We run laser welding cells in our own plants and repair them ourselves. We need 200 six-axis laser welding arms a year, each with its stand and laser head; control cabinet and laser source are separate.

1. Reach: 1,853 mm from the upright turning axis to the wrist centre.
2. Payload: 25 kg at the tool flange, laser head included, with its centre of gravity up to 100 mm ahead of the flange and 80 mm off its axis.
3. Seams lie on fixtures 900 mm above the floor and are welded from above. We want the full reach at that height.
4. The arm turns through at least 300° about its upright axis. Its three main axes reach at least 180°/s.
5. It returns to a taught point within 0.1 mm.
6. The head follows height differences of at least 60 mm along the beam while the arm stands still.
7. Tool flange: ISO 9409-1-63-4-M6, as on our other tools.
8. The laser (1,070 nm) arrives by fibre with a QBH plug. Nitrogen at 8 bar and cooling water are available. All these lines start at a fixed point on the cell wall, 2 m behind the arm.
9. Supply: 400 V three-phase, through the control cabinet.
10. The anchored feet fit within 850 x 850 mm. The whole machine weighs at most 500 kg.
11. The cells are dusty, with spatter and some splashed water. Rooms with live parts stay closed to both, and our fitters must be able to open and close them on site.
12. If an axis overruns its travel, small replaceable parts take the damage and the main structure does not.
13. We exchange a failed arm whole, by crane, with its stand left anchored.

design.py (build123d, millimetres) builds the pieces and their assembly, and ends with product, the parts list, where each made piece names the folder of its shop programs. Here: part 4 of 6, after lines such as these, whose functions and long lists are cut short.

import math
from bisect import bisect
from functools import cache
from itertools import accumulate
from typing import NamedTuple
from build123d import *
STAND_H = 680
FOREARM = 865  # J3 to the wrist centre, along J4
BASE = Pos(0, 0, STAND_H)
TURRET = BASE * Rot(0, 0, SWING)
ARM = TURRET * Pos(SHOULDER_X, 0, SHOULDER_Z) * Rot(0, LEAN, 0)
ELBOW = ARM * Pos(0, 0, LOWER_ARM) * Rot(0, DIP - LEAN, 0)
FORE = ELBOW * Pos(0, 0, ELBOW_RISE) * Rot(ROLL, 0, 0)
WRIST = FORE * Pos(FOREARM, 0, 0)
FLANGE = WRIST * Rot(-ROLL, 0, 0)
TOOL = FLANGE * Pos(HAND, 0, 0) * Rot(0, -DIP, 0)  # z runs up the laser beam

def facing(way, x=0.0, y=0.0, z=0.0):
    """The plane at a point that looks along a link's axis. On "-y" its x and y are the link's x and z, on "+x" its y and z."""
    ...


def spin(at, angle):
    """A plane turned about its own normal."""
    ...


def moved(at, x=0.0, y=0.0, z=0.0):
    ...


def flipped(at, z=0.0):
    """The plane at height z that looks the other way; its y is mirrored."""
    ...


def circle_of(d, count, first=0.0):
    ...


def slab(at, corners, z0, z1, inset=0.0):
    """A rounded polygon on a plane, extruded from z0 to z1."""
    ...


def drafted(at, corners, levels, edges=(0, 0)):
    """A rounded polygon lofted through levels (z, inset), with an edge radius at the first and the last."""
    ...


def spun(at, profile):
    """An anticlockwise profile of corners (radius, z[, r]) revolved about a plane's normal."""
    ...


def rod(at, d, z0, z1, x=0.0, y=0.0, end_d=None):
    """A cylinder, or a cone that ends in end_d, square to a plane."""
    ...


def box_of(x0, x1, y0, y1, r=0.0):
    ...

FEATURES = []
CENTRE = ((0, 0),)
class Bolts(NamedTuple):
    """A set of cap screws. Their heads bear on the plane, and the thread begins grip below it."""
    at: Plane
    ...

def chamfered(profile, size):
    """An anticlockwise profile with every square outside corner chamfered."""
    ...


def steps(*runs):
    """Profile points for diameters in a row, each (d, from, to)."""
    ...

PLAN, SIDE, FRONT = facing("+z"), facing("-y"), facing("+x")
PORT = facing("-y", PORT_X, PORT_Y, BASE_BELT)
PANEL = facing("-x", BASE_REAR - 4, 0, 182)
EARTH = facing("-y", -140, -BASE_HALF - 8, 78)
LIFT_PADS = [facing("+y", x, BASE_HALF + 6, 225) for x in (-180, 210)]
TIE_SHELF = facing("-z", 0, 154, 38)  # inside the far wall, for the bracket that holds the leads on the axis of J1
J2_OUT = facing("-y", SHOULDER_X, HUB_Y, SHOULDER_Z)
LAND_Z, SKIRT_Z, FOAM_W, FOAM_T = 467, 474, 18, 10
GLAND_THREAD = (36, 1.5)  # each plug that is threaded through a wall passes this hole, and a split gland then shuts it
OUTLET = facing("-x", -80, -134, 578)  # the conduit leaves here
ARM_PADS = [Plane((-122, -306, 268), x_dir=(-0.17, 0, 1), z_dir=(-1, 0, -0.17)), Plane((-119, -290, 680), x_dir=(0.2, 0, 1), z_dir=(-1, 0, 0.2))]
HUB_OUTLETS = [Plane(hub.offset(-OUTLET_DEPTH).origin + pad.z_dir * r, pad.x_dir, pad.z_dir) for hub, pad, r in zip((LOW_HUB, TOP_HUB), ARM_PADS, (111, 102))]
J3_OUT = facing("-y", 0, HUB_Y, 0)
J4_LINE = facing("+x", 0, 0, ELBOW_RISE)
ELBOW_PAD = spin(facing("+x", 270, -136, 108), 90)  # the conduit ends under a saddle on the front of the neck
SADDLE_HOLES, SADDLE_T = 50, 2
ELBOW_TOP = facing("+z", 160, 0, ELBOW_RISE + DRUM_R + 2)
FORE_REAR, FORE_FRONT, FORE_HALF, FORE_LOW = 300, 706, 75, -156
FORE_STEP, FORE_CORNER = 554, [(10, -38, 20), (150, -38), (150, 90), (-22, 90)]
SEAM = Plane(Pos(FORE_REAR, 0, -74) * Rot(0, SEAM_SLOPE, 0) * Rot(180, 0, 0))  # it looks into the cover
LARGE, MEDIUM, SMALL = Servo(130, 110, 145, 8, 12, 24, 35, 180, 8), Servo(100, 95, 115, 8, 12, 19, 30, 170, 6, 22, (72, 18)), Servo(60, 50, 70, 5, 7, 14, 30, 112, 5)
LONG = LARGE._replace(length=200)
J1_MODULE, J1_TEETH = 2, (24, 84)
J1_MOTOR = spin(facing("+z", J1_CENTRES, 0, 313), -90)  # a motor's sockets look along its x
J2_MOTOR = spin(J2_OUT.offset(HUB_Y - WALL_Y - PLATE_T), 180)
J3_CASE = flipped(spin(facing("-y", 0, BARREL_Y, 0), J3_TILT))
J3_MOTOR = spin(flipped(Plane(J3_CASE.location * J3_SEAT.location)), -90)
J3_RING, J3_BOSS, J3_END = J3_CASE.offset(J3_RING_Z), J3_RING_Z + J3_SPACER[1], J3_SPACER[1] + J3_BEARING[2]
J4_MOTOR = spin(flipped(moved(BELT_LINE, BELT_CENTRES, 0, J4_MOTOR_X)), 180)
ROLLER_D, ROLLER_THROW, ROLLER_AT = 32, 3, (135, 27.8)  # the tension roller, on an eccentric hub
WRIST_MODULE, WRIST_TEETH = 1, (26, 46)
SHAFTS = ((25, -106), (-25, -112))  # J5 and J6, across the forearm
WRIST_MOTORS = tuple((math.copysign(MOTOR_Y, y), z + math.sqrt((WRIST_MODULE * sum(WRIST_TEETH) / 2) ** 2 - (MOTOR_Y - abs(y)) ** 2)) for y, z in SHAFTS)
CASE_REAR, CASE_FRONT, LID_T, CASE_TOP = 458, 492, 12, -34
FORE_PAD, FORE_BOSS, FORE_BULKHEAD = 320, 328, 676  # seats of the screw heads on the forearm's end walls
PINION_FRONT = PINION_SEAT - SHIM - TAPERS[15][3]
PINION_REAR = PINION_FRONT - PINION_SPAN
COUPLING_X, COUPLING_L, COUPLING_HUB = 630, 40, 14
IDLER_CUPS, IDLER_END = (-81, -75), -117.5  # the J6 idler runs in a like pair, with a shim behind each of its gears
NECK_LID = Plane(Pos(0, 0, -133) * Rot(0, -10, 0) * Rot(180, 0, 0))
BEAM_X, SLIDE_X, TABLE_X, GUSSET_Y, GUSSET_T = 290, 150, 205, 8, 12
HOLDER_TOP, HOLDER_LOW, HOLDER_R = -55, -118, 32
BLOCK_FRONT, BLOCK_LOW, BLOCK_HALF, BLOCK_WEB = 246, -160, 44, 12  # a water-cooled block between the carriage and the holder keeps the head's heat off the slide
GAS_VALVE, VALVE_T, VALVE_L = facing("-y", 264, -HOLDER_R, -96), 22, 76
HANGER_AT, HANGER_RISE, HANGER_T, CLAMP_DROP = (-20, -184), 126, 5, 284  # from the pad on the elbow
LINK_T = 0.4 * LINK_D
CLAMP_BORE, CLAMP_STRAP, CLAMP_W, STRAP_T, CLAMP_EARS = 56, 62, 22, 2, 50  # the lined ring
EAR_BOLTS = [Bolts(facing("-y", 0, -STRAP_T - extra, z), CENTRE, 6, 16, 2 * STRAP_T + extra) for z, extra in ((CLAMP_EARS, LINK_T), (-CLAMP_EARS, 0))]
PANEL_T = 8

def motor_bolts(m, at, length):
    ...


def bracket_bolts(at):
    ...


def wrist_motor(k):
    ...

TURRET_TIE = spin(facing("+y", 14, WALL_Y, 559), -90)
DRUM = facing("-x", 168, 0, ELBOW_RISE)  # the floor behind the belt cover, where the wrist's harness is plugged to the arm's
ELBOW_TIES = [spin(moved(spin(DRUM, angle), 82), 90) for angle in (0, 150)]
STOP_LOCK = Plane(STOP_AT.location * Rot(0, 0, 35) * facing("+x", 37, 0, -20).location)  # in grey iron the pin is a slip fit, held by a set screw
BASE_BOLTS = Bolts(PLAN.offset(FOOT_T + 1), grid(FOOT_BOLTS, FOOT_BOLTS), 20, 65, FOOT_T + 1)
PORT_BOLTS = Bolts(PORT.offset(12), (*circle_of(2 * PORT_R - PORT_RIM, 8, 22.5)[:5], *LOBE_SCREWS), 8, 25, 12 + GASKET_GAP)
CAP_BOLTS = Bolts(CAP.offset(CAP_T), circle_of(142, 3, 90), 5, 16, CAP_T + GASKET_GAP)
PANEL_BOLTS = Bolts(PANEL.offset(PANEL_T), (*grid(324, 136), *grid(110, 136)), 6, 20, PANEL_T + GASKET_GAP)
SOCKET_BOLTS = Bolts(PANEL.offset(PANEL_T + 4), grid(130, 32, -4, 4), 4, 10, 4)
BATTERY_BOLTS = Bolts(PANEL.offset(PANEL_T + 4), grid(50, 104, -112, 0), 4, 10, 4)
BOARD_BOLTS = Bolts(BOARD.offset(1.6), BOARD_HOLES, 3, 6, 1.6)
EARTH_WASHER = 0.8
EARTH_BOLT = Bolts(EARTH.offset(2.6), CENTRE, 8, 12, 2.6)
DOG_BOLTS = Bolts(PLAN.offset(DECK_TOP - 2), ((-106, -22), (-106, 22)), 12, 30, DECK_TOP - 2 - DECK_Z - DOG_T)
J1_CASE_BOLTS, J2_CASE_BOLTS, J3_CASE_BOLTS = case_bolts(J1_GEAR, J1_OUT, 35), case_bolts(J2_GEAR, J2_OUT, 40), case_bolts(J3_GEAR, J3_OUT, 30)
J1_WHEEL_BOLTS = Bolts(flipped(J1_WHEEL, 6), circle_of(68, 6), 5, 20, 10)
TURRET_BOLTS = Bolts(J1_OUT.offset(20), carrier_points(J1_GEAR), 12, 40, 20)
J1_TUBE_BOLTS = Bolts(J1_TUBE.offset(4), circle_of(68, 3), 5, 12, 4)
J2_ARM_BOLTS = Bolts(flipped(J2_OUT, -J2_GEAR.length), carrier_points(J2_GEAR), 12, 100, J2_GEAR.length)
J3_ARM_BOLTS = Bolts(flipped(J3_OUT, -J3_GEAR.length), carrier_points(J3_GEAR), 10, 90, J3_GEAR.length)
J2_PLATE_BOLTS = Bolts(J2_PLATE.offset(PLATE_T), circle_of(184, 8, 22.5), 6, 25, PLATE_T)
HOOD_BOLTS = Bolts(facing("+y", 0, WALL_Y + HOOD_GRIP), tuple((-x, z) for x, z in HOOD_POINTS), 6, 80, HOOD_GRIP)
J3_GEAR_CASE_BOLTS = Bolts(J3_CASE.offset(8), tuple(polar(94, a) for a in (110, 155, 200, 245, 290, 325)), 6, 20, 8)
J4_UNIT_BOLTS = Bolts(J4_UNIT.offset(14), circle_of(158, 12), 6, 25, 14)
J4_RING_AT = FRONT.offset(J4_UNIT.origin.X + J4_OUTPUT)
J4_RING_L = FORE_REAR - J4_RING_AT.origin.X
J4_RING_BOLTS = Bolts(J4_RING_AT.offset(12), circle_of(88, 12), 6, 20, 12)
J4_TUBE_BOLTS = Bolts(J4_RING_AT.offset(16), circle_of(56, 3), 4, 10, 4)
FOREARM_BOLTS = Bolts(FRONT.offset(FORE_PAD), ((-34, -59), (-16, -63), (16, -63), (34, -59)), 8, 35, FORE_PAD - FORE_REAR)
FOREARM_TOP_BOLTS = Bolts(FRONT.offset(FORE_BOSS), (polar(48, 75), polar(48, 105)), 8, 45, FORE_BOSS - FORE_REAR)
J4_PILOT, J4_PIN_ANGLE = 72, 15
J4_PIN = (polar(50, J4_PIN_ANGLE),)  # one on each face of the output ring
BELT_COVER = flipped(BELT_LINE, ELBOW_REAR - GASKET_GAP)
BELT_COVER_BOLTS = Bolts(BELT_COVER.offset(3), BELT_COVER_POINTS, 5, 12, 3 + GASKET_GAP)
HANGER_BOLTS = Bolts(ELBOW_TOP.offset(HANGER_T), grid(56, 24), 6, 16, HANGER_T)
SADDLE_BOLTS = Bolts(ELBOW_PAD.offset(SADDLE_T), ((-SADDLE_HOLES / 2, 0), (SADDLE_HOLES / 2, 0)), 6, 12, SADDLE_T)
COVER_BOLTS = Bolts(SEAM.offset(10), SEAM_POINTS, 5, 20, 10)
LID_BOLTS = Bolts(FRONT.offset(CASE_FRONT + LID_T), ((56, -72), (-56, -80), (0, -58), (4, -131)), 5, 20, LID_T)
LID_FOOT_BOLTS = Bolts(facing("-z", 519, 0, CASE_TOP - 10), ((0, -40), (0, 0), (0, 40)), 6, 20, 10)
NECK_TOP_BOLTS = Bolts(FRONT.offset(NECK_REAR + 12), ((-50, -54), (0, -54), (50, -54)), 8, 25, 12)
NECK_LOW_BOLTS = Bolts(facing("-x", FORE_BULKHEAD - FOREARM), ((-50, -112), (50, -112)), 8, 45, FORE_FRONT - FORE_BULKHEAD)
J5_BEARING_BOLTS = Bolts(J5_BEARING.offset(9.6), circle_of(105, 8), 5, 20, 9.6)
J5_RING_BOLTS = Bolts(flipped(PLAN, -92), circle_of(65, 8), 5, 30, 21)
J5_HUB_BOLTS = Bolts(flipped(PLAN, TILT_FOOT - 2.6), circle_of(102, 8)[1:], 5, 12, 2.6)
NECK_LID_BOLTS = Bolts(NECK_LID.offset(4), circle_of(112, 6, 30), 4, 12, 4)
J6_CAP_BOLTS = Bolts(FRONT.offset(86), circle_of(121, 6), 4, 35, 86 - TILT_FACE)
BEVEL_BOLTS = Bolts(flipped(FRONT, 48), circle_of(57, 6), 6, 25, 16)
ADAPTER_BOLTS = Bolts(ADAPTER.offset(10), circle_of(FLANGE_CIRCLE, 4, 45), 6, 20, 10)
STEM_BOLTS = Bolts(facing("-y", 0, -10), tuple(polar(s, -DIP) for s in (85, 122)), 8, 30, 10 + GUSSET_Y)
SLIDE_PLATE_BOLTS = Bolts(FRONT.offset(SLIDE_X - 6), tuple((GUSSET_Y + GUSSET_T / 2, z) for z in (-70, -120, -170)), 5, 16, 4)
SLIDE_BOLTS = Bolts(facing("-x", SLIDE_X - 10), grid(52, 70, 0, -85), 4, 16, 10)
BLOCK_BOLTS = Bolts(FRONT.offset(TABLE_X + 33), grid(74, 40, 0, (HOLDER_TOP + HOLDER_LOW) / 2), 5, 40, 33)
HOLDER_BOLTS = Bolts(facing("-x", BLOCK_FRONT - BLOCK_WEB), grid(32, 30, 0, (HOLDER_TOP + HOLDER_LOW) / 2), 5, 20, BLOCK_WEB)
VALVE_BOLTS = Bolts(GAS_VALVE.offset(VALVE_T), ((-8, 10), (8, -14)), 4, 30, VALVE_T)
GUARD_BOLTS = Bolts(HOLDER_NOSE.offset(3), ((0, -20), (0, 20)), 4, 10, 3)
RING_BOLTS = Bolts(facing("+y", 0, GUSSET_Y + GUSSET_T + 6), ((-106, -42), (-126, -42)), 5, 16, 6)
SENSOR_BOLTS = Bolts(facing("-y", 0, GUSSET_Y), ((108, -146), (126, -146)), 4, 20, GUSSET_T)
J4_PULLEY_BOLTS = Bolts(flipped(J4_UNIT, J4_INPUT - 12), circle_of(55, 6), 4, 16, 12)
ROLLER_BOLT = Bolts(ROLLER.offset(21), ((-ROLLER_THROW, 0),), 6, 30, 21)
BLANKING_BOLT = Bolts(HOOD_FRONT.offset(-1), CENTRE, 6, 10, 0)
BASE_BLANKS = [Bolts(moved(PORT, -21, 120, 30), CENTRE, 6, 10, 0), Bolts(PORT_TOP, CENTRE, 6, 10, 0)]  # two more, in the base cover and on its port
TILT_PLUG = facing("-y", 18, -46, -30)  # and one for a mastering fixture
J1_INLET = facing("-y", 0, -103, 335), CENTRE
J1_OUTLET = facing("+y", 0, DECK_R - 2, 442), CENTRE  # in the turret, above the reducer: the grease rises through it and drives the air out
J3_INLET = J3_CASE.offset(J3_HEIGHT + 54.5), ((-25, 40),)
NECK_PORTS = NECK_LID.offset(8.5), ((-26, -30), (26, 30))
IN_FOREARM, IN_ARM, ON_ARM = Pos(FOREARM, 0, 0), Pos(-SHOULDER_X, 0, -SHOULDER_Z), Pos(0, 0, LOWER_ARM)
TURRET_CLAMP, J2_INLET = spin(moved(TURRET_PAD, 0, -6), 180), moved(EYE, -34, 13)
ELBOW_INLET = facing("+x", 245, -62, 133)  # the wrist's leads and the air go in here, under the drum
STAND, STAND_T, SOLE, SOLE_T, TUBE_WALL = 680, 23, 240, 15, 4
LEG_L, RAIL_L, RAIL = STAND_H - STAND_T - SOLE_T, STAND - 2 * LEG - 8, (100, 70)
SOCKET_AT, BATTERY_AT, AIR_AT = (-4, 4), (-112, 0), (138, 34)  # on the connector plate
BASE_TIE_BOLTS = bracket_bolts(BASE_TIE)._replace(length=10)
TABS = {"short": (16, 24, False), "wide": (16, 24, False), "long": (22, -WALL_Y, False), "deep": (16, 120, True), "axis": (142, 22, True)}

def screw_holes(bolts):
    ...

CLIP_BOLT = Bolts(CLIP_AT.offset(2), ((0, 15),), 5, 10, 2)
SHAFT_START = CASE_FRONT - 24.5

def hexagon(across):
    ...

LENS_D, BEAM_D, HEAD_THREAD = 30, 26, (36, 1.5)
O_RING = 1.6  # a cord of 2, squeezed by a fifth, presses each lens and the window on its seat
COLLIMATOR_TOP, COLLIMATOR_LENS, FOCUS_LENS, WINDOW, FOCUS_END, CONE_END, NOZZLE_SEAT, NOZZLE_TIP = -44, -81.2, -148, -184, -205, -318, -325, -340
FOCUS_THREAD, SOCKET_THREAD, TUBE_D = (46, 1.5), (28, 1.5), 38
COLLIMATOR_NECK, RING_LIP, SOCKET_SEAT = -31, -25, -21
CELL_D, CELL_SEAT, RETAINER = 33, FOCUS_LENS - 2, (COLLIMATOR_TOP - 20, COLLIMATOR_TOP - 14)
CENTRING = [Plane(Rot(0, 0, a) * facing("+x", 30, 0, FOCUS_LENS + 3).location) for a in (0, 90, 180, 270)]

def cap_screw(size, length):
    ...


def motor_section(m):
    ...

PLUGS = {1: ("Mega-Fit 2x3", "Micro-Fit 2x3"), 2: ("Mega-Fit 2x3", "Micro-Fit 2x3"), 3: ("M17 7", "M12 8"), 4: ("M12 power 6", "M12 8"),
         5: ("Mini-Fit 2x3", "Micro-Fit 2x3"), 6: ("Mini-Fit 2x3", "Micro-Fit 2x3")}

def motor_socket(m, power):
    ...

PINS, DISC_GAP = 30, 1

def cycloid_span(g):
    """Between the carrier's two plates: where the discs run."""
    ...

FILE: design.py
def make_tension_roller():
    return spun(PLAN, steps((ROLLER_D, 4, 20), (27, 20, 17), (20.05, 17, 4)))


# ---------------------------------------------------------------- bought: connectors and cable fittings
def make_base_socket():
    """Heavy-duty housing, size 24B, with a frame into which the harness's six crimp modules click."""
    with BuildPart() as part:
        add(slab(PLAN, box_of(-70, 70, -21.5, 21.5, 4), 0, 4))
        add(slab(PLAN, box_of(-60, 60, -21.5, 21.5, 5), 4, 30))
        add(slab(PLAN, box_of(-52, 52, -17, 17, 2), -10, 0))
        add([slab(PLAN, box_of(x - 6, x + 6, -27, 27, 3), 14, 30) for x in (-48, 48)])  # locking levers
        with GridLocations(130, 32, 2, 2):
            Hole(2.25)
    return part.part


def make_base_plug():
    with BuildPart() as part:
        add(drafted(PLAN, box_of(-60, 60, -26, 26, 7), [(30, 0), (112, 2)], (0, 4)))
        add(slab(PLAN, hexagon(42), 112, 122))
        add(spun(PLAN, [(0, 122), (21, 122), (21, 146, 7), (0, 146)]))
    return part.part


def make_battery_box():
    with BuildPart() as part:
        add(slab(PLAN, box_of(-34, 34, -58, 58, 5), 0, 4))
        add(drafted(PLAN, box_of(-31, 31, -45, 45, 6), [(4, 0), (12, 1)], (0, 2)))
        add(slab(PLAN, box_of(-30, 30, -44, 44, 4), -40, 0))
        with GridLocations(50, 104, 2, 2):
            Hole(2.25)
    return part.part


def diamond_pin(d, length):
    """A dowel with a p6 shank and an f7 head, which is relieved along x, toward the round one."""
    with BuildPart() as part:
        add(spun(PLAN, chamfered([(0, 0), *steps((d + 0.02, 0, length / 2), (d - 0.02, length / 2, length)), (0, length)], 0.4)))
        add(rod(PLAN, 2 * d, length / 2, length) - slab(PLAN, [(0.36 * d, 0), (0, 0.7 * d), (-0.36 * d, 0), (0, -0.7 * d)], 0, length), mode=Mode.SUBTRACT)
    return part.part


def make_earth_lock_washer():
    with BuildPart() as part:
        with BuildSketch():
            Circle(7.5)
            Circle(4.2, mode=Mode.SUBTRACT)
            with PolarLocations(7.5, 10):
                Rectangle(3, 2, mode=Mode.SUBTRACT)
        extrude(amount=EARTH_WASHER)
    return part.part


@cache
def standoff(size, across, height, stud):
    with BuildPart() as part:
        add(slab(PLAN, hexagon(across), -height, 0))
        add(rod(PLAN, size, -height, -height - stud))
        Hole(size / 2, 2 * size)
    return part.part


@cache
def air_union(height):
    with BuildPart() as part:
        add(rod(PLAN, 14, -14, height))
        add(slab(PLAN, hexagon(19), 0, height - 5))
        Hole(2)
    return part.part


CONDUIT_D, BUNDLE_D, WRIST_LEADS_D = 23.2, 31.6, 12


def split_gland(d):
    """Two halves that snap together round a slit sealing insert, on leads that already have their plugs."""
    r = GLAND_THREAD[0] / 2
    with BuildPart() as part:
        add(spun(PLAN, [(0, -10), (r, -10), (r, 8), (20, 8), (20, 18, 3), (0, 18)]))
        add(slab(PLAN, hexagon(42), 0, 8))
        Hole(d / 2)
        add([slab(spin(PLAN, side), box_of(19, 25, -0.3, 0.3), 1, 18) for side in (90, 270)], mode=Mode.SUBTRACT)  # the seam
    return part.part


def make_cable_clip():
    with BuildPart() as part:
        add(slab(PLAN, box_of(-6, 6, -2, 22, 3), 0, 2))
        add(rod(FRONT, 14, -6, 6, 0, 8))
        add(rod(FRONT, 7.2, -6, 6, 0, 8), mode=Mode.SUBTRACT)
        with Locations(*CLIP_BOLT.points):
            Hole(2.75)
    return part.part


def make_pipe_clamp():
    """The two straps of a pipe clamp, shut at their ears; one carries an M8 boss."""
    half, r, end = CLAMP_W / 2, CLAMP_STRAP / 2 + STRAP_T, CLAMP_EARS + 11
    with BuildPart() as part:
        add(rod(FRONT, 2 * r, -half, half))
        add(slab(SIDE, box_of(-half, half, -end, end, 4), -STRAP_T, STRAP_T))
        add(slab(SIDE, hexagon(13), r - 1.5, r + 6))
        add([rod(SIDE, 8, r + 0.5, r + 6), rod(FRONT, CLAMP_STRAP, -half, half)], mode=Mode.SUBTRACT)
        with Locations(*[ear.at for ear in EAR_BOLTS]):
            Hole(3.3)
    return part.part


def make_pipe_clamp_liner():
    """It grips the bundle, and both mouths are flared so that it bends gently."""
    half, lip = CLAMP_W / 2, CLAMP_STRAP + 2 * STRAP_T + 1
    return spun(FRONT, chamfered(steps((lip, -half - 3, -half), (CLAMP_STRAP, -half, half), (lip, half, half + 3), (CLAMP_BORE, half + 3, half),
                                       (BUNDLE_D, 8, -8), (CLAMP_BORE, -half, -half - 3)), 1))


def make_conduit_saddle():
    r, t, end = CONDUIT_D / 2, SADDLE_T, SADDLE_HOLES / 2 + 9
    half = [(r, 2 * r, r), (r, 0, t + 1), (end, 0), (end, t), (r + t, t, 1), (r + t, 2 * r + t, r + t)]
    with BuildPart() as part:
        add(slab(SIDE, [*half, *[(-x, *rest) for x, *rest in half[::-1]]], -10, 10))
        screw_holes(SADDLE_BOLTS)
    return part.part


# ---------------------------------------------------------------- bought: height slide, optics and their fittings
SCREW_X, SLIDE_TRAVEL, NUT_SPAN = 178, (-55, 15), (-110, -63)
SLIDE_AXIS = facing("+z", SCREW_X)
SLIDE_HALF, SLIDE_TOP, SLIDE_LOW, SLIDE_FLANGE = 33, -35, -190, (14, 28)
SLIDE_SOCKETS = [facing("-z", SCREW_X + 44, y, z) for y, z in ((14, 100), (-14, 104))]  # power and encoder
END_SENSORS = [facing("-y", x, -SLIDE_HALF - 3, z) for x, z in ((182, -90), (170, -130))]  # wired inside the slide to its encoder socket


def make_slide_body():
    with BuildPart() as part:
        add(slab(PLAN, box_of(SLIDE_X, 196, -SLIDE_HALF, SLIDE_HALF, 2), SLIDE_LOW, SLIDE_TOP))
        add([slab(PLAN, box_of(SLIDE_X, 196, -SLIDE_HALF - 3, SLIDE_HALF + 3, 3), z, z + 12) for z in (SLIDE_LOW, SLIDE_TOP - 12)])  # end blocks
        add(slab(PLAN, box_of(164, 188, -SLIDE_HALF - 3, -SLIDE_HALF), -174, -51))  # the rail of the end sensors, with its slot
        add(slab(PLAN, box_of(174, 178, -SLIDE_HALF - 3, -SLIDE_HALF - 1), -174, -51), mode=Mode.SUBTRACT)
        add(slab(PLAN, box_of(SLIDE_X + 10, 200, -20, 20), NUT_SPAN[0] + SLIDE_TRAVEL[0], NUT_SPAN[1] + SLIDE_TRAVEL[1]), mode=Mode.SUBTRACT)
        add(rod(SLIDE_AXIS, 12.1, SLIDE_LOW + 10, SLIDE_TOP), mode=Mode.SUBTRACT)
        add([rod(SLIDE_BOLTS.at, 4, -10, -19, *p) for p in SLIDE_BOLTS.points], mode=Mode.SUBTRACT)
    return part.part


def make_slide_carriage():
    with BuildPart() as part:
        add(slab(PLAN, box_of(SLIDE_X + 10.05, 197, -19.95, 19.95), *NUT_SPAN))
        add(slab(PLAN, box_of(196.1, TABLE_X, -BLOCK_HALF, BLOCK_HALF, 1), BLOCK_LOW + 25, HOLDER_TOP))
        add(rod(SLIDE_AXIS, 12.1, -130, -40), mode=Mode.SUBTRACT)
        add([rod(FRONT.offset(TABLE_X), 5, 0, -9, *p) for p in BLOCK_BOLTS.points], mode=Mode.SUBTRACT)
    return part.part


@cache
def slide_end_sensor():
    with BuildPart() as part:
        add(slab(PLAN, box_of(-13, 13, -11, 11, 2), 0, 4))
        add(slab(PLAN, box_of(-13, 13, -6, 6, 1.5), 4, 11))
        add([rod(PLAN, 4, 4, 6, -6, y) for y in (-8.5, 8.5)])
    return part.part


def make_slide_coupling_housing():
    with BuildPart() as part:
        add(slab(SLIDE_AXIS, box_of(-24, 24, -27, 27, 4), SLIDE_TOP, SLIDE_FLANGE[0]))
        add(slab(facing("-y", SCREW_X, -27), box_of(-11, 11, -27, 6, 3), -2, 0), mode=Mode.SUBTRACT)  # the sunk lid over the coupling
        add(rod(SLIDE_AXIS, 34, SLIDE_TOP, SLIDE_FLANGE[0]), mode=Mode.SUBTRACT)
    return part.part


def make_slide_motor_flange():
    with BuildPart() as part:
        add(slab(SLIDE_AXIS, box_of(-31, 31, -31, 31, 4), *SLIDE_FLANGE))
        add([rod(SLIDE_AXIS, 7, SLIDE_FLANGE[1], SLIDE_FLANGE[1] + 4, *p) for p in circle_of(72, 4, 45)])
        add(rod(SLIDE_AXIS, 12.1, *SLIDE_FLANGE), mode=Mode.SUBTRACT)
    return part.part


def make_slide_stator():
    with BuildPart() as part:
        add(drafted(SLIDE_AXIS, motor_section(SMALL), [(SLIDE_FLANGE[1], 0), (40, 0)]))
        add(drafted(SLIDE_AXIS, box_of(-31, 31, -31, 31, 9), [(40, 0), (95, 0), (96, 1), (97, 0), (128, 0.5)], (0, 3)))
        for socket in SLIDE_SOCKETS:
            add(drafted(socket, box_of(-16, 9, -10, 10, 4), [(-22, 0), (-4, 0)], (3, 0)))
            add(rod(socket, 12, -4, 0))
        add(rod(SLIDE_AXIS, 12.1, SLIDE_FLANGE[1], 38), mode=Mode.SUBTRACT)
        add(rod(SLIDE_AXIS, 27, 38, 80), mode=Mode.SUBTRACT)
    return part.part


def make_slide_rotor():
    """The rotor, coupled to the ball screw."""
    return spun(SLIDE_AXIS, [(0, -179.8), *steps((12, -179.8, 38.2), (26, 38.2, 79.8)), (0, 79.8)])


SENSOR_TOP, SENSOR_LOW, SOCKET_END = -122, -212, -232
SENSOR_SOCKETS = ((118, 72), (160, 72), (178, 88))  # supply, nozzle, and a capped one for service


def make_gap_sensor():
    """The amplifier of the capacitive nozzle. Its case reaches round behind the slide, and has three sockets in its lid underneath."""
    back, clear, far = GUSSET_Y + GUSSET_T, SLIDE_HALF + 6, 100
    plan = [(90, back, 4), (136, back, 4), (136, clear, 4), (188, clear, 4), (188, far, 4), (90, far, 4)]
    with BuildPart() as part:
        add(drafted(PLAN, plan, [(SENSOR_LOW + 6, 0), (SENSOR_TOP, 0)], (0, 2)))
        add(slab(PLAN, plan, SENSOR_LOW, SENSOR_LOW + 6, inset=-2))
        for (x, y), d in zip(SENSOR_SOCKETS, (16, 16, 9)):
            add(slab(facing("+z", x, y), hexagon(1.5 * d), SENSOR_LOW - 9, SENSOR_LOW))
            add(rod(PLAN, d, SENSOR_LOW - 9, SOCKET_END, x, y))
        add([rod(SENSOR_BOLTS.at, 4, -GUSSET_T, -23, *p) for p in SENSOR_BOLTS.points], mode=Mode.SUBTRACT)
    return part.part


@cache
def lens(sag):
    """Plano-convex, 6 thick at its mounting rim."""
    r = BEAM_D / 2 - 0.5
    with BuildPart() as part:
        with BuildSketch(Plane.XZ):
            with BuildLine():
                Polyline((0, 6 + sag), (0, 0), (LENS_D / 2, 0), (LENS_D / 2, 6), (r, 6))
                TangentArc((0, 6 + sag), (r, 6), tangent=(1, 0))
            make_face()
        revolve(axis=Axis.Z)
    return part.part


FIBRE_TOP, WATER_TOP, WATER_PORTS = 235, 120, ((-15, 0), (15, 0))


def make_fibre_socket():
    """A water-cooled QBH receiver with the fibre's plug locked in it."""
    seat, nose = SOCKET_SEAT, SOCKET_SEAT - 10
    with BuildPart() as part:
        add(spun(PLAN, [*steps((SOCKET_THREAD[0], nose, seat), (44, seat, -9), (36, -9, 8)), (15, 12), (15, 48, 3), (11, 52), (11, 108), (7, 114), (7, FIBRE_TOP, 2),
                        (0, FIBRE_TOP), (0, -6), (5, -6), (10, nose)]))
        for x, y in WATER_PORTS:
            add(rod(PLAN, 15, WATER_TOP - 30, WATER_TOP, x, y))
            add(rod(PLAN, 6, WATER_TOP - 14, WATER_TOP, x, y), mode=Mode.SUBTRACT)
    return part.part


def make_lens_retainer():
    nose, (low, top) = COLLIMATOR_LENS + 6 + O_RING, RETAINER
    with BuildPart() as part:
        add(spun(PLAN, steps((LENS_D - 0.1, nose, low), (HEAD_THREAD[0], low, top), (BEAM_D, top, nose))))
        add(slab(PLAN, box_of(-16, 16, -1, 1), top - 1.5, top), mode=Mode.SUBTRACT)
    return part.part


def make_ceramic_ring():
    return spun(PLAN, steps((19, NOZZLE_SEAT, CONE_END), (12, CONE_END, CONE_END + 8), (6, CONE_END + 8, NOZZLE_SEAT + 8), (8, NOZZLE_SEAT + 8, NOZZLE_SEAT)))


def make_gas_valve():
    """A needle valve with push-in ends: the hose from the bundle goes in at the top."""
    axis, end = facing("+y", 0, 0, VALVE_T / 2), VALVE_L / 2
    with BuildPart() as part:
        add(drafted(PLAN, box_of(-13, 13, 12 - end, end - 12, 3), [(0, 0), (VALVE_T, 0)], (0, 1)))
        add(spun(axis, [(0, -end), *steps((14, -end, 3 - end), (11, 3 - end, 0), (16, 0, end - 3), (19, end - 3, end)), (0, end)]))
        add([rod(PLAN, 5, VALVE_T, VALVE_T + 4, 0, -2), rod(PLAN, 11, VALVE_T + 4, VALVE_T + 10, 0, -2)])
        add(spun(axis, [(0, -end), *steps((6.1, -end, 12 - end), (4, 12 - end, end - 12), (7, end - 12, end)), (0, end)]), mode=Mode.SUBTRACT)
        screw_holes(VALVE_BOLTS)
    return part.part


@cache
def hose_elbow():
    up = facing("+y", 0, 0, 15)
    with BuildPart() as part:
        add(rod(PLAN, 6, -6, 0))
        add(slab(PLAN, hexagon(10), 0, 6))
        add(rod(PLAN, 10, 6, 15))
        add(rod(up, 16, -7, 22))
        add([rod(PLAN, 3, -6, 15), rod(up, 6.5, -3, 22)], mode=Mode.SUBTRACT)
    return part.part


# ---------------------------------------------------------------- places, screws and the order of assembly
def at(frame, plane, x=0.0, y=0.0, z=0.0):
    return frame * plane.location * Pos(x, y, z)


def spot(place, x=0.0, y=0.0, z=0.0):
    return [round(v, 3) for v in (place * Pos(x, y, z)).position]


def way(place, x=0.0, y=0.0, z=1.0):
    return [round(v, 6) for v in ((place * Pos(x, y, z)).position - place.position).normalized()]


@cache
def recorded(make):
    """A piece and its machined features."""
    FEATURES.clear()
    return make(), list(FEATURES)


def built(make):
    return recorded(make)[0]


def disc_places(g):
    low, high = cycloid_span(g)
    return Pos(0, 0, low), Pos(0, 0, (low + high + DISC_GAP) / 2) * Rot(0, 0, 120)


def mesh_angle(k):
    (y, z), (motor_y, motor_z) = SHAFTS[k], WRIST_MOTORS[k]
    return math.degrees(math.atan2(motor_z - z, motor_y - y))


def wrist_mesh(k):
    return Rot(0, 0, mesh_angle(k) - 90 + 180 / WRIST_TEETH[0])


def on_shaft(k, x):
    return at(FORE, FRONT, *SHAFTS[k], x) * Rot(0, 0, mesh_angle(k))


J1_MESH = Rot(0, 0, 180 / J1_TEETH[0])
RAILS = [Rot(0, 0, turn) * Pos(0, y, z) * Rot(0, 90, 0) * Rot(0, 0, lie) for y, z, lie in ((-276, STAND_H - STAND_T - RAIL[1] / 2, 90), (-290, 350, 0)) for turn in (0, 90, 180, 270)]
BRACKETS = {"Long tie bracket-1": ("turret", TURRET, TURRET_TIE), "Short tie bracket-1": ("turret", TURRET, TURRET_CLAMP),
            "Wide tie bracket-1": ("lower arm", ARM, ARM_PADS[0]), "Short tie bracket-2": ("lower arm", ARM, ARM_PADS[1]),
            "Short tie bracket-3": ("elbow", ELBOW, ELBOW_TIES[0]), "Short tie bracket-4": ("elbow", ELBOW, ELBOW_TIES[1])}
PIPE_CLAMP = at(ELBOW, ELBOW_TOP, *HANGER_AT, HANGER_RISE - CLAMP_DROP) * Pos(0, LINK_T / 2 + STRAP_T, 0)
BEARINGS_X = (CASE_FRONT - 25, CASE_FRONT + 1)
SHIMS_X = (CASE_FRONT - 17, CASE_FRONT)
OVER = Rot(180, 0, 0)
PINION_BEARINGS = [place for k in (0, 1) for place in (on_shaft(k, FOREARM + PINION_FRONT), on_shaft(k, FOREARM + PINION_REAR) * OVER)]
IDLER_BEARINGS = [at(WRIST, PLAN, z=IDLER_CUPS[1]), at(WRIST, PLAN, z=IDLER_CUPS[0]) * OVER]
J4_PINS = [at(FORE, J4_RING_AT, *J4_PIN[0], z) * Rot(0, 0, J4_PIN_ANGLE) * turn for z, turn in ((8, OVER), (J4_RING_L - 8, Pos()))]
GREASE_PORTS = [at(frame, face, *point) for frame, (face, points) in ((BASE, J1_INLET), (TURRET, J1_OUTLET), *[(ARM, (outlet, CENTRE)) for outlet in HUB_OUTLETS],
                                                                      (ELBOW, J3_INLET), (WRIST, NECK_PORTS)) for point in points]
O_RINGS_Z = (COLLIMATOR_LENS + 6 + O_RING / 2, FOCUS_LENS + 6 + O_RING / 2, WINDOW - O_RING / 2)
SMALL_ENDS = [(frame, seat.offset(SMALL.shaft_length + 2.5)) for frame, seat in ((ELBOW, J4_MOTOR), (FORE, wrist_motor(0)), (FORE, wrist_motor(1)))]
GEAR_ENDS = [(ELBOW, J3_RING.offset(J3_END + 3)), (WRIST, flipped(PLAN, IDLER_END - 3.5))]

# name: [(body, frame, screws), ...]; all are ISO 4762, class 12.9, and all but the earth screw are set with thread lock
SCREWS = {
    "Base bolt": [("base", BASE, BASE_BOLTS)],
    "Base cover screw": [("base", BASE, PORT_BOLTS)],
    "Base cap screw": [("base", BASE, CAP_BOLTS)],
    "Connector plate screw": [("base", BASE, PANEL_BOLTS)],
    "Socket screw": [("base", BASE, SOCKET_BOLTS), ("base", BASE, BATTERY_BOLTS)],
    "Board screw": [("base", BASE, BOARD_BOLTS)],
    "Base bracket screw": [("base", BASE, BASE_TIE_BOLTS)],
    "Earth screw": [("base", BASE, EARTH_BOLT)],
    "J1 stop screw": [("turret", TURRET, DOG_BOLTS)],
    "J1 case screw": [("base", BASE, J1_CASE_BOLTS)],
    "J1 pinion screw": [("J1 rotor", BASE, Bolts(J1_MOTOR.offset(LARGE.shaft_length + 3.5), CENTRE, 8, 20, 3.5))],
    "J1 gear screw": [("J1 input", BASE, J1_WHEEL_BOLTS)],
    "Main motor screw": [("base", BASE, motor_bolts(LARGE, J1_MOTOR, 25)), ("turret", TURRET, motor_bolts(LONG, J2_MOTOR, 25)), ("elbow", ELBOW, motor_bolts(MEDIUM, J3_MOTOR, 25))],
    "Turret screw": [("turret", TURRET, TURRET_BOLTS)],
    "J1 tube screw": [("turret", TURRET, J1_TUBE_BOLTS)],
    "J2 case screw": [("turret", TURRET, J2_CASE_BOLTS)],
    "J2 carrier screw": [("lower arm", ARM * IN_ARM, J2_ARM_BOLTS)],
    "J2 gear screw": [("J2 rotor", TURRET, Bolts(J2_MOTOR.offset(46), CENTRE, 8, 25, 11))],
    "J2 flange screw": [("turret", TURRET, J2_PLATE_BOLTS)],
    "Turret cover screw": [("turret", TURRET, HOOD_BOLTS)],
    "Blanking screw": [("turret", TURRET, BLANKING_BOLT), *[("base", BASE, blank) for blank in BASE_BLANKS]],
    "Bracket screw": [(link, frame, bracket_bolts(seat)) for link, frame, seat in (*BRACKETS.values(), ("base", BASE, TIE_SHELF))],
    "J3 case screw": [("elbow", ELBOW, J3_CASE_BOLTS)],
    "J3 carrier screw": [("lower arm", ARM * ON_ARM, J3_ARM_BOLTS)],
    "J3 end screw": [("J3 input", ELBOW, Bolts(GEAR_ENDS[0][1], CENTRE, 6, 16, 3.5)), ("J3 rotor", ELBOW, Bolts(J3_MOTOR.offset(36), CENTRE, 6, 16, 6))],
    "J3 gear case screw": [("elbow", ELBOW, J3_GEAR_CASE_BOLTS)],
    "J4 reducer screw": [("elbow", ELBOW, J4_UNIT_BOLTS)],
    "J4 pulley screw": [("J4 input", ELBOW, J4_PULLEY_BOLTS)],
    "Wrist motor screw": [("elbow", ELBOW, motor_bolts(SMALL, J4_MOTOR, 16)), *[("forearm", FORE, motor_bolts(SMALL, wrist_motor(k), 16)) for k in (0, 1)]],
    "Shaft end screw": [*[(link, frame, Bolts(seat, CENTRE, 5, 12, 2.5)) for link, (frame, seat) in zip(("J4 rotor", "J5 rotor", "J6 rotor"), SMALL_ENDS)],
                        *[(link, on_shaft(k, SHAFT_START - 2.5), Bolts(flipped(PLAN), CENTRE, 5, 12, 2.5)) for k, link in enumerate(("J5 shaft", "J6 shaft"))]],
    "Tension roller screw": [("elbow", ELBOW, ROLLER_BOLT)],
    "Belt cover screw": [("elbow", ELBOW, BELT_COVER_BOLTS)],
    "Saddle screw": [("elbow", ELBOW, SADDLE_BOLTS)],
    "Hanger screw": [("elbow", ELBOW, HANGER_BOLTS)],
    "Pipe clamp screw": [("elbow", PIPE_CLAMP, ear) for ear in EAR_BOLTS],
    "J4 ring screw": [("forearm", FORE, J4_RING_BOLTS)],
    "J4 tube screw": [("forearm", FORE, J4_TUBE_BOLTS)],
    "Forearm screw": [("forearm", FORE, FOREARM_BOLTS)],
    "Forearm top screw": [("forearm", FORE, FOREARM_TOP_BOLTS)],
    "Forearm cover screw": [("forearm", FORE, COVER_BOLTS)],
    "Gear lid screw": [("forearm", FORE, LID_BOLTS)],
    "Gear case screw": [("forearm", FORE, LID_FOOT_BOLTS)],
    "Clip screw": [("forearm", FORE, CLIP_BOLT)],
    "Neck outer screw": [("forearm", WRIST, NECK_TOP_BOLTS)],
    "Neck inner screw": [("forearm", WRIST, NECK_LOW_BOLTS)],
    "Neck cover screw": [("forearm", WRIST, NECK_LID_BOLTS)],
    "J5 bearing screw": [("forearm", WRIST, J5_BEARING_BOLTS)],
    "J5 gear screw": [("hand", WRIST, J5_RING_BOLTS)],
    "J5 hub screw": [("hand", WRIST, J5_HUB_BOLTS)],
    "Idler end screw": [("J6 idler", WRIST, Bolts(GEAR_ENDS[1][1], CENTRE, 6, 16, 3.5))],
    "J6 cap screw": [("hand", WRIST, J6_CAP_BOLTS)],
    "Bevel gear screw": [("flange", FLANGE, BEVEL_BOLTS)],
    "Adapter screw": [("flange", FLANGE, ADAPTER_BOLTS)],
    "Stem screw": [("flange", TOOL, STEM_BOLTS)],
    "Slide plate screw": [("flange", TOOL, SLIDE_PLATE_BOLTS)],
    "Slide screw": [("flange", TOOL, SLIDE_BOLTS)],
    "Cable ring screw": [("flange", TOOL, RING_BOLTS)],
    "Sensor screw": [("flange", TOOL, SENSOR_BOLTS)],
    "Block screw": [("head", TOOL, BLOCK_BOLTS)],
    "Holder screw": [("head", TOOL, HOLDER_BOLTS)],
    "Valve screw": [("head", TOOL, VALVE_BOLTS)],
    "Head guard screw": [("head", TOOL, GUARD_BOLTS)],
}


def screws(name):
    return [at(frame, b.at, x, y) * cap_screw(b.size, b.length) for _, frame, b in SCREWS[name] for x, y in b.points]


def copies(name, last, first=1):
    return [f"{name}-{k}" for k in range(first, last + 1)]


def screw_set(name, k):
    before = sum(len(b.points) for _, _, b in SCREWS[name][:k])
    return copies(name, before + len(SCREWS[name][k][2].points), before + 1)


def screws_of(link):
    return [copy for name, sets in SCREWS.items() for k, (owner, _, _) in enumerate(sets) if owner == link for copy in screw_set(name, k)]


def put(what, place=None, travel=0):
    """A step: the pieces come in from the +z side of a place, or from its -z side if travel is negative."""
    names = [name if name[0] == "@" or name.rpartition("-")[2].isdigit() else f"{name}-1" for name in ([what] if isinstance(what, str) else what)]
    return {"put": names, "from": way(place, z=math.copysign(1, travel)), "travel": abs(travel)} if travel else {"put": names}


def reach_in(names, place, travel, entry, run=200):
    """A step for pieces that are brought in from the side before they go home."""
    return {"put": names, "path": [[round(travel * v, 3) for v in way(place)], [round(run * v, 3) for v in entry]]}


def work_in(names, place, *moves):
    """A step for pieces that go round a corner: the moves run from their place outward."""
    return {"put": names, "path": [spot(Rot(*place.orientation), *move) for move in moves]}

def drive_in(name, k=0, entry=None, depth=2):
    _, frame, b = SCREWS[name][k]
    if entry:
        return reach_in(screw_set(name, k), at(frame, b.at), b.length + 4, entry)
    return put(screw_set(name, k), at(frame, b.at), b.length + depth)


def group(name, *moves):
    return {"group": name, "steps": list(moves)}


def motor(joint):
    return [f"{joint} motor {part}" for part in ("stator", "rotor", "brake", "encoder")]


def reducer(joint, *entry, bearings=0):
    return [f"{joint} reducer case", f"{joint} reducer carrier", *copies(f"{joint} reducer disc", 2), *copies(f"{joint} reducer crankshaft", 3),
            *[f"{joint} reducer input {name}" for name in entry], *[copy for k in range(bearings) for copy in bearing(f"{joint} input", k + 1)]]


def bearing(name, k=1):
    return [f"{name} bearing outer ring-{k}", f"{name} bearing inner ring-{k}"]


def plugs(last, first):
    return put(copies("Grease plug", last, first), GREASE_PORTS[last - 1], 12)


def base_steps():
    return [
        put(copies("Stand foot", 4)), put(copies("Stand leg", 4), BASE, 50), put(copies("Stand rail", 8, 5), BASE, 400), put(copies("Stand rail", 4), BASE, 100), put("Stand top", BASE, 50),
        put(["Base dowel", "Base diamond pin"], BASE, 20),
        group("J1 gearing", put(reducer("J1", "sleeve", bearings=2)), put("J1 centre gear", BASE, -30), drive_in("J1 gear screw")),
        group("J1 drive", put(motor("J1")), put("J1 pinion", BASE, 40), put("J1 pinion washer", BASE, 20), drive_in("J1 pinion screw")),
        group("pedestal", put("Base"), put("J1 shaft seal", BASE, 130), put("@J1 gearing", BASE, 120), drive_in("J1 case screw"),
              put("@J1 drive", BASE, -380), drive_in("Main motor screw"), put("Long stop pin", BASE, 100), put("Stop pin screw", at(BASE, STOP_LOCK), 30), put("J1 stop buffer", BASE, 50),
              plugs(1, 1), drive_in("Blanking screw", 2), put("Axis tie bracket", BASE, -110), drive_in("Bracket screw", len(BRACKETS))),
        put("@pedestal", BASE, 50), put(copies("Hoist ring", 2), at(BASE, LIFT_PADS[0]), 30), put("Earth lock washer", at(BASE, EARTH), 20), drive_in("Earth screw"),
        *[reach_in(copies(name, k + 1, k), BASE, 75, (0, side, 0)) for k, side in ((1, -1), (3, 1)) for name in ("Base washer", "Base bolt")]]


def arm_steps():
    j2, j3, j4, j3_motor = at(TURRET, J2_OUT), at(ELBOW, J3_OUT), at(ELBOW, J4_LINE), at(ELBOW, J3_MOTOR)
    brackets = [[put(copy, at(*BRACKETS[copy][1:]), 20), drive_in("Bracket screw", k)] for k, copy in enumerate(BRACKETS)]
    return [
        group("turret", put("Turret"), put("J1 stop dog", BASE, -30), drive_in("J1 stop screw"), plugs(2, 2)),
        put("@turret", BASE, 60), drive_in("Turret screw", depth=50), put("J1 guard tube", BASE, 180), drive_in("J1 tube screw"),
        put("Eye bolt", BASE, 30), put("J2 grease plug", BASE, 20), *brackets[0], *brackets[1],
        group("lower arm", put("Lower arm"), put(["J2 sealing cap", "J3 sealing cap"], j2, -30), put(["Long stop pin-2", "Short stop pin"], j2, -100),
              put(["J2 stop buffer", "Arm stop buffer"], j2, -50), plugs(3, 3), plugs(4, 4)),
        put(reducer("J2"), j2, 120), drive_in("J2 case screw"), put("@lower arm", j2, 60), drive_in("J2 carrier screw"),
        group("J2 drive", put(motor("J2")), put("J2 reducer input gear", j2, 40), drive_in("J2 gear screw", depth=70)),
        put("J2 motor flange", j2, -240), drive_in("J2 flange screw"), put("@J2 drive", j2, -120), drive_in("Main motor screw", 1), *brackets[2], *brackets[3],
        group("elbow", put("Elbow"), put(reducer("J3", "shaft", bearings=1), j3, 210), drive_in("J3 case screw"), put(["J3 dowel", "J3 diamond pin"], j3, -20), *brackets[4], *brackets[5],
              put(["Elbow plug", "Blanking plug"], j3, 20)),
        put("@elbow", j3, -40), drive_in("J3 carrier screw"), put("J3 gear shim-1", j3, -100), put("J3 ring gear", j3, -100), put("J3 spacer", j3, -70),
        put(bearing("J3 shaft"), j3, -20), put("Gear end washer-1", j3, -20), drive_in("J3 end screw"), put("J3 bearing shim", j3, -20),
        group("J3 drive", put(motor("J3")), put("J3 gear shim-2", j3_motor, 40), put("J3 hypoid pinion", j3_motor, 40), drive_in("J3 end screw", 1)),
        put("J3 gear case", j3, -70), drive_in("J3 gear case screw"), plugs(5, 5),
        work_in(["@J3 drive"], at(ELBOW, J3_CASE), (27, 0, 0), (0, 10, 0), (30, 0, 0), (0, 60, 0), (200, 100, 0)),
        work_in(screw_set("Main motor screw", 2)[:2], at(ELBOW, J3_CASE), (29, 0, 0), (0, -20, 0), (0, 0, 200)), put(screw_set("Main motor screw", 2)[2:], j3_motor, -27),
        put(["J4 reducer housing", "J4 reducer output", "J4 wave generator"], j4, 120), drive_in("J4 reducer screw"),
        put(motor("J4"), j4, 50), drive_in("Wrist motor screw"), put("J4 reducer pulley", j4, -70), drive_in("J4 pulley screw"),
        put("J4 belt", j4, -70), put("J4 motor pulley", j4, -70), put("Motor shaft washer-1", j4, -50), drive_in("Shaft end screw"),
        put(["Tension roller hub", "Tension roller"], j4, -70), drive_in("Tension roller screw"),
        group("J4 ring", put("J4 output ring"), put("J4 diamond pin-1", j4, -20), put("J4 diamond pin-2", j4, 20)),
        put("@J4 ring", j4, 40), drive_in("J4 ring screw"), put("J4 guard tube", j4, 170), drive_in("J4 tube screw"), put("Forearm", j4, 30),
        drive_in("Forearm screw", depth=FORE_FRONT - FORE_PAD), drive_in("Forearm top screw", depth=FORE_STEP - FORE_BOSS), put(copies("Access plug", 2), j4, 30)]


def wrist_steps():
    along = at(FORE, FRONT)
    benches = []
    for k, joint in enumerate(("J5", "J6")):
        n = k + 1
        benches += [
            group(f"{joint} drive", put(motor(joint)), put(f"Wrist pinion-{n}", along, 40), put(f"Motor shaft washer-{n + 1}", along, 20), drive_in("Shaft end screw", n)),
            group(f"{joint} shaft", put(f"Wrist drive shaft-{n}"), put(bearing("Shaft", 2 * n), along, -40), put(f"Shim ring-{2 * n}", along, -40),
                  put(f"Shaft key-{n}", on_shaft(k, 0) * FRONT.location, 10), put(f"Wrist gear-{n}", along, -40), put(f"Shim ring-{2 * n - 1}", along, -20),
                  put(bearing("Shaft", 2 * n - 1), along, -20), put(f"Drive shaft washer-{n}", along, -10), drive_in("Shaft end screw", 3 + k)),
            group(f"{joint} pinion", put(f"{joint} hypoid pinion"), put(bearing("Pinion", 2 * n - 1), along, -160), put(f"Bearing sleeve-{n}", along, -150),
                  put(bearing("Pinion", 2 * n), along, -100), put(f"Pinion nut-{n}", along, -90)),
            group(f"{joint} seal", put(f"Seal sleeve-{n}"), put(f"Pinion seal-{n}", along, -20))]
    return [
        *benches,
        group("wrist gearbox", put("Wrist gear case"), put(["Lid dowel", "Lid diamond pin"], along, 20), put("@J5 shaft", along, 50), put("@J6 shaft", along, 50),
              put("@J5 drive", along, -50), drive_in("Wrist motor screw", 1), put("@J6 drive", along, -50), drive_in("Wrist motor screw", 2),
              put("Wrist gear lid", along, 200), drive_in("Gear lid screw"), put(copies("Shaft coupling", 2), along, 30),
              put("Clip standoff", FORE, 20), put("Cable clip", FORE, 20), drive_in("Clip screw")),
        group("J6 output", put("J6 housing"), put(bearing("J6"), along, 30), put("Tool flange", along, 70), put("Bevel gear shim", along, -50),
              put("Bevel gear", along, -50), drive_in("Bevel gear screw")),
        group("J5 spindle", put("J5 hub"), put(bearing("Idler"), FORE, 20), put("Idler shim-1", FORE, 20), put("Bevel pinion", FORE, 70), put("Idler spacer", FORE, -60), put(bearing("Idler", 2), FORE, -50),
              put("Tilt body", FORE, 40), drive_in("J5 hub screw"), put("Blanking plug-2", at(WRIST, TILT_PLUG), 12), put("Grease nipple", FORE, 12),
              put("J6 sleeve seal", along, 50), put("@J6 output", along, 50), put("J6 seal cap", along, 30), drive_in("J6 cap screw"), put("J6 shaft seal", along, 30)),
        put(["Neck dowel", "Neck diamond pin"], along, 20),
        group("neck", put("Wrist neck"), put("J5 ring gear", FORE, 40), put(bearing("J5"), FORE, 30), drive_in("J5 bearing screw"), put("@J5 spindle", FORE, 70), drive_in("J5 gear screw"),
              put(["Pinion shim-1", "Pinion shim-3"], along, -110), put("@J5 pinion", along, -150), put("@J6 pinion", along, -150), put("@J5 seal", along, -90), put("@J6 seal", along, -90),
              put(["Pinion shim-2", "Pinion shim-4"], along, -60), put("Idler shim-2", FORE, -60), put("J6 ring gear", FORE, -60), put("Gear end washer-2", FORE, -40), drive_in("Idler end screw"),
              put("Neck cover", at(WRIST, NECK_LID), 20), drive_in("Neck cover screw"), plugs(7, 6)),
        put("@neck", along, 70), drive_in("Neck outer screw"), drive_in("Neck inner screw", depth=150),
        reach_in(["@wrist gearbox"], along, -COUPLING_HUB - 1, way(FORE, z=-1)), put(["Foot dowel", "Foot diamond pin"], FORE, -130), drive_in("Gear case screw", depth=120)]


def closing_steps():
    panel, port = at(BASE, PANEL), at(BASE, PORT)
    return [
        put("Conduit gland", at(TURRET, OUTLET), 20), put("Elbow gland", at(ELBOW, ELBOW_INLET), 20),
        put("Conduit saddle", at(ELBOW, ELBOW_PAD), 30), drive_in("Saddle screw"), put("Connector plate gasket", panel, 20),
        group("panel", put("Connector plate"), put("Base socket", panel, 30), drive_in("Socket screw"), put("Battery box", panel, 60), drive_in("Socket screw", 1),
              put("Air inlet", panel, 30), put(copies("Board standoff", 4), panel, -10), put("Encoder board", panel, -20), drive_in("Board screw"),
              put("Base tie bracket", panel, -20), drive_in("Base bracket screw")),
        put("@panel", panel, 260), drive_in("Connector plate screw"), put("Base plug", panel, 40),
        put("Forearm cover gasket", at(FORE, SEAM), 80), put("Forearm cover", at(FORE, SEAM), 80), put(copies("Forearm cover screw", 6, 3), at(FORE, SEAM), 110),
        *[reach_in([f"Forearm cover screw-{k}"], at(FORE, SEAM), 62, way(FORE, 0, side, 0)) for k, side in ((1, 1), (2, -1))],
        group("belt cover", put("Belt cover"), put("Air outlet", at(ELBOW, BELT_COVER), 30)),
        put("Belt cover gasket", at(ELBOW, BELT_COVER), 18), put("@belt cover", at(ELBOW, BELT_COVER), 18), drive_in("Belt cover screw"),
        reach_in(["Turret skirt seal-1"], TURRET, 6, way(TURRET, 0, 1, 0)), put("Turret cover gasket", at(TURRET, J2_OUT), -240),
        reach_in(["Turret cover-1"], TURRET, LAND_Z + FOAM_T - SKIRT_Z, way(TURRET, 0, 1, 0), 240), drive_in("Turret cover screw", depth=130), drive_in("Blanking screw"),
        put("Base cover gasket", port, 20), put("Base cover", port, 40), drive_in("Base cover screw"), drive_in("Blanking screw", 1),
        put("Base cap gasket", port, 20), put("Base cap", port, 20), drive_in("Base cap screw"),
        put("Hanger bracket", ELBOW, 30), drive_in("Hanger screw"),
        group("hanger", put(["Pipe clamp", "Pipe clamp liner"]), put("Hanger link", at(ELBOW, SIDE), 20), drive_in("Pipe clamp screw"), drive_in("Pipe clamp screw", 1),
              put(copies("Pipe clamp nut", 2), at(ELBOW, SIDE), -20), put("Hanger nut-1", ELBOW, 40)),
        reach_in(["@hanger"], ELBOW, -20, way(ELBOW, 0, -1, 0)), put("Hanger nut-2", ELBOW, 30)]


def tool_steps():
    along, ahead, near = at(FLANGE, FRONT), at(TOOL, FRONT), at(TOOL, SIDE)
    return [
        put("Flange dowel", along, 20), put("Tool adapter", along, 30), drive_in("Adapter screw"),
        group("head mount", put("Cooling block"), put("Water plug", TOOL, -12), put(copies("Water elbow", 2), near, 20), put("Head holder", ahead, 20), drive_in("Holder screw", depth=32)),
        group("slide", put("Tool gusset"), put("Slide plate", ahead, 20), drive_in("Slide plate screw"),
              put(["Slide body", *copies("Slide end sensor", 2), "Slide coupling housing", "Slide motor flange", "Slide motor stator", "Slide motor rotor", "Slide carriage"], ahead, 20),
              drive_in("Slide screw"),
              put("Cable ring", near, -20), drive_in("Cable ring screw"), put("Gap sensor", near, -20), drive_in("Sensor screw"),
              put("@head mount", ahead, 40), drive_in("Block screw"), put("Gas valve", near, 20), drive_in("Valve screw")),
        put("@slide", near, -30), drive_in("Stem screw"),
        group("focusing unit", put("Focus body"), put("Protective window", TOOL, -40), put("Lens O-ring-3", TOOL, -40), put("Sensor cone", TOOL, -40), put("Ceramic ring", TOOL, -20), put("Nozzle", TOOL, -20),
              put("Gas elbow", near, 20), put("Lens cell", TOOL, 40), put("Focusing lens", TOOL, 40), put("Lens O-ring-2", TOOL, 40),
              *[put(f"Centring screw-{k}", at(TOOL, side), 20) for k, side in enumerate(CENTRING, 1)]),
        put("Collimator", TOOL, 110), put("@focusing unit", TOOL, -40), put("Collimating lens", TOOL, 50), put("Lens O-ring-1", TOOL, 40), put("Lens retainer", TOOL, 40),
        put(copies("Head lock screw", 2), near, 20), put("Head guard", ahead, 20), drive_in("Head guard screw"),
        group("fibre socket", put("Focus tube"), put("Focus ring", TOOL, 30), put("Fibre socket", TOOL, 20)), put("@fibre socket", TOOL, 40), put("Focus lock screw", near, 20)]


# ---------------------------------------------------------------- wiring
# The controller and the laser source are cabinets of their own. The controller's two-channel stop chain opens the contactors
# ahead of the servo amplifiers and drops the brake supply. These rails come in through the base connector:
#   400 V three-phase, one amplifier an axis: J1 6 A (18 A peak), J2 7.5 A (19), J3 4.4 A (13), J4 to J6 1.2 A (3.6), on U, V, W and PE
#   24 V, one brake output an axis: 0.8 A at J1 and J2, 0.6 A at J3, 0.3 A at the wrist, on BK+ and BK-
#   5 V 0.7 A and one RS-485 pair an axis, by way of the encoder board, which adds 6 V from the backup cells
# The process bundle carries the fibre, cooling water, gas, the slide's power and encoder cables (200 V 1.5 A from a seventh amplifier) and 24 V 0.1 A for the gap sensor.
# Each RS-485 pair is twisted and screened from the signal module to its encoder. The screens are earthed at the module's shell and, through its standoffs, at the board.
ENCODER_CORES = (("+5V", "red", 0.1), ("GND", "black", 0.1), ("SD{}_A", "blue", 0.02), ("SD{}_B", "white", 0.02), ("VBAT", "brown", 0.001), ("SHIELD", "clear", 0))
TRUNK_NETS = ["+5V", "GND", *(f"SD{axis}_{line}" for axis in range(1, 7) for line in "AB"), "+5V", "GND", "SHIELD", "SHIELD"]
# by axis: motor, its place, gauge and amps of its phases, gauge and amps of its brake
MOTORS = {1: (LARGE, at(BASE, J1_MOTOR), 16, 6, 16, 0.8), 2: (LONG, at(TURRET, J2_MOTOR), 16, 7.5, 16, 0.8), 3: (MEDIUM, at(ELBOW, J3_MOTOR), 18, 4.4, 22, 0.6),
          **{axis: (SMALL, place, 22, 1.2, 22, 0.3) for axis, place in ((4, at(ELBOW, J4_MOTOR)), (5, at(FORE, wrist_motor(0))), (6, at(FORE, wrist_motor(1))))}}
PLUG_EXITS = {"power 3": 30, "encoder 3": 0, "power 4": -90, "encoder 4": -90}  # how far each angled plug is turned from the motor's tail
WRIST_AXES = (5, 6)


def end_at(copy, by, place, **more):
    return {"on": copy if copy[-1].isdigit() else f"{copy}-1", "by": by, "at": spot(place), "out": way(place), "row": way(place, 1, 0, 0), **more}


def hold(place, point, along, **by):
    return {**by, "at": spot(place, *point), "along": way(place, *along)}


def tie(bracket, d, along=(1, 0, 0)):
    face, height, _ = TABS[bracket.split()[0].lower()]
    return hold(at(*BRACKETS[bracket][1:]), (0, face - d / 2, height), along, tie=bracket)


def motor_ends(axis):
    m, place = MOTORS[axis][:2]
    ends = {}
    for name, part, plug in zip((f"power {axis}", f"encoder {axis}"), ("brake", "encoder"), PLUGS[axis]):
        socket = at(place, spin(motor_socket(m, part == "brake"), PLUG_EXITS.get(name, 0)))
        ends[name] = end_at(f"J{axis} motor {part}", plug, socket, keyed=f"sleeve marked J{axis}", **({"exit": way(socket, 0, -1, 0)} if name in PLUG_EXITS else {}))
    return ends


def motor_wires(axis, start, used, end, taken=0):
    """A motor's six wires, on the pins that follow those already used at the start and taken at the end."""
    _, _, gauge, amps, thin, brake = MOTORS[axis]
    leads = (("U", gauge, "red", amps), ("V", gauge, "white", amps), ("W", gauge, "black", amps), ("PE", gauge, "green-yellow", 0), ("BK+", thin, "orange", brake), ("BK-", thin, "grey", brake))
    return [[net if net == "PE" else f"J{axis} {net}", f"{start}.{used + pin}", f"{end}.{taken + pin}", f"AWG{size} {colour} PTFE flex 600 V", load]
            for pin, (net, size, colour, load) in enumerate(leads, 1)]


def encoder_cable(axis, start, used, end, taken=0):
    return {"kind": "3x2x0.14 screened twisted-pair torsion robot cable", "d": 4.2, "from": start, "to": end,
            "cores": [[net.format(axis), str(used + pin), str(taken + pin), colour, load] for pin, (net, colour, load) in enumerate(ENCODER_CORES, 1)]}


def thin_encoder_lead(axis, start, used, end):
    """For the twist of J4: the data pair in a screen of its own, and the supply as loose wires."""
    cable = encoder_cable(axis, start, used, end)
    pair = [core for core in cable["cores"] if core[0].startswith(("SD", "SHIELD"))]
    wires = [[net, f"{start}.{first}", f"{end}.{last}", f"AWG26 {colour} PTFE flex", load] for net, first, last, colour, load in cable["cores"] if net in ("+5V", "GND", "VBAT")]
    return {**cable, "kind": "1x2x0.14 screened twisted-pair PTFE torsion robot cable", "d": 2.8, "cores": pair}, wires


def wrist_plugs(side, other):
    """One half of the two plug pairs behind the belt cover. Either plug passes the J4 guard tube, and frees the belt."""
    pair = at(ELBOW, spin(DRUM, 75), 70)
    return {name: {"by": plug, "body": "elbow", "at": spot(pair, z=height), "out": way(pair, 0, side, 0), "row": way(pair, 1, 0, 0), "mates": f"{other}.{name}"}
            for name, plug, height in (("wrist power", "Mini-Fit 2x6", 38), ("wrist encoders", "Micro-Fit 2x6", 20))}


SOCKET_BACK = at(at(BASE, PANEL), flipped(moved(PLAN, *SOCKET_AT), PANEL_T - 10))
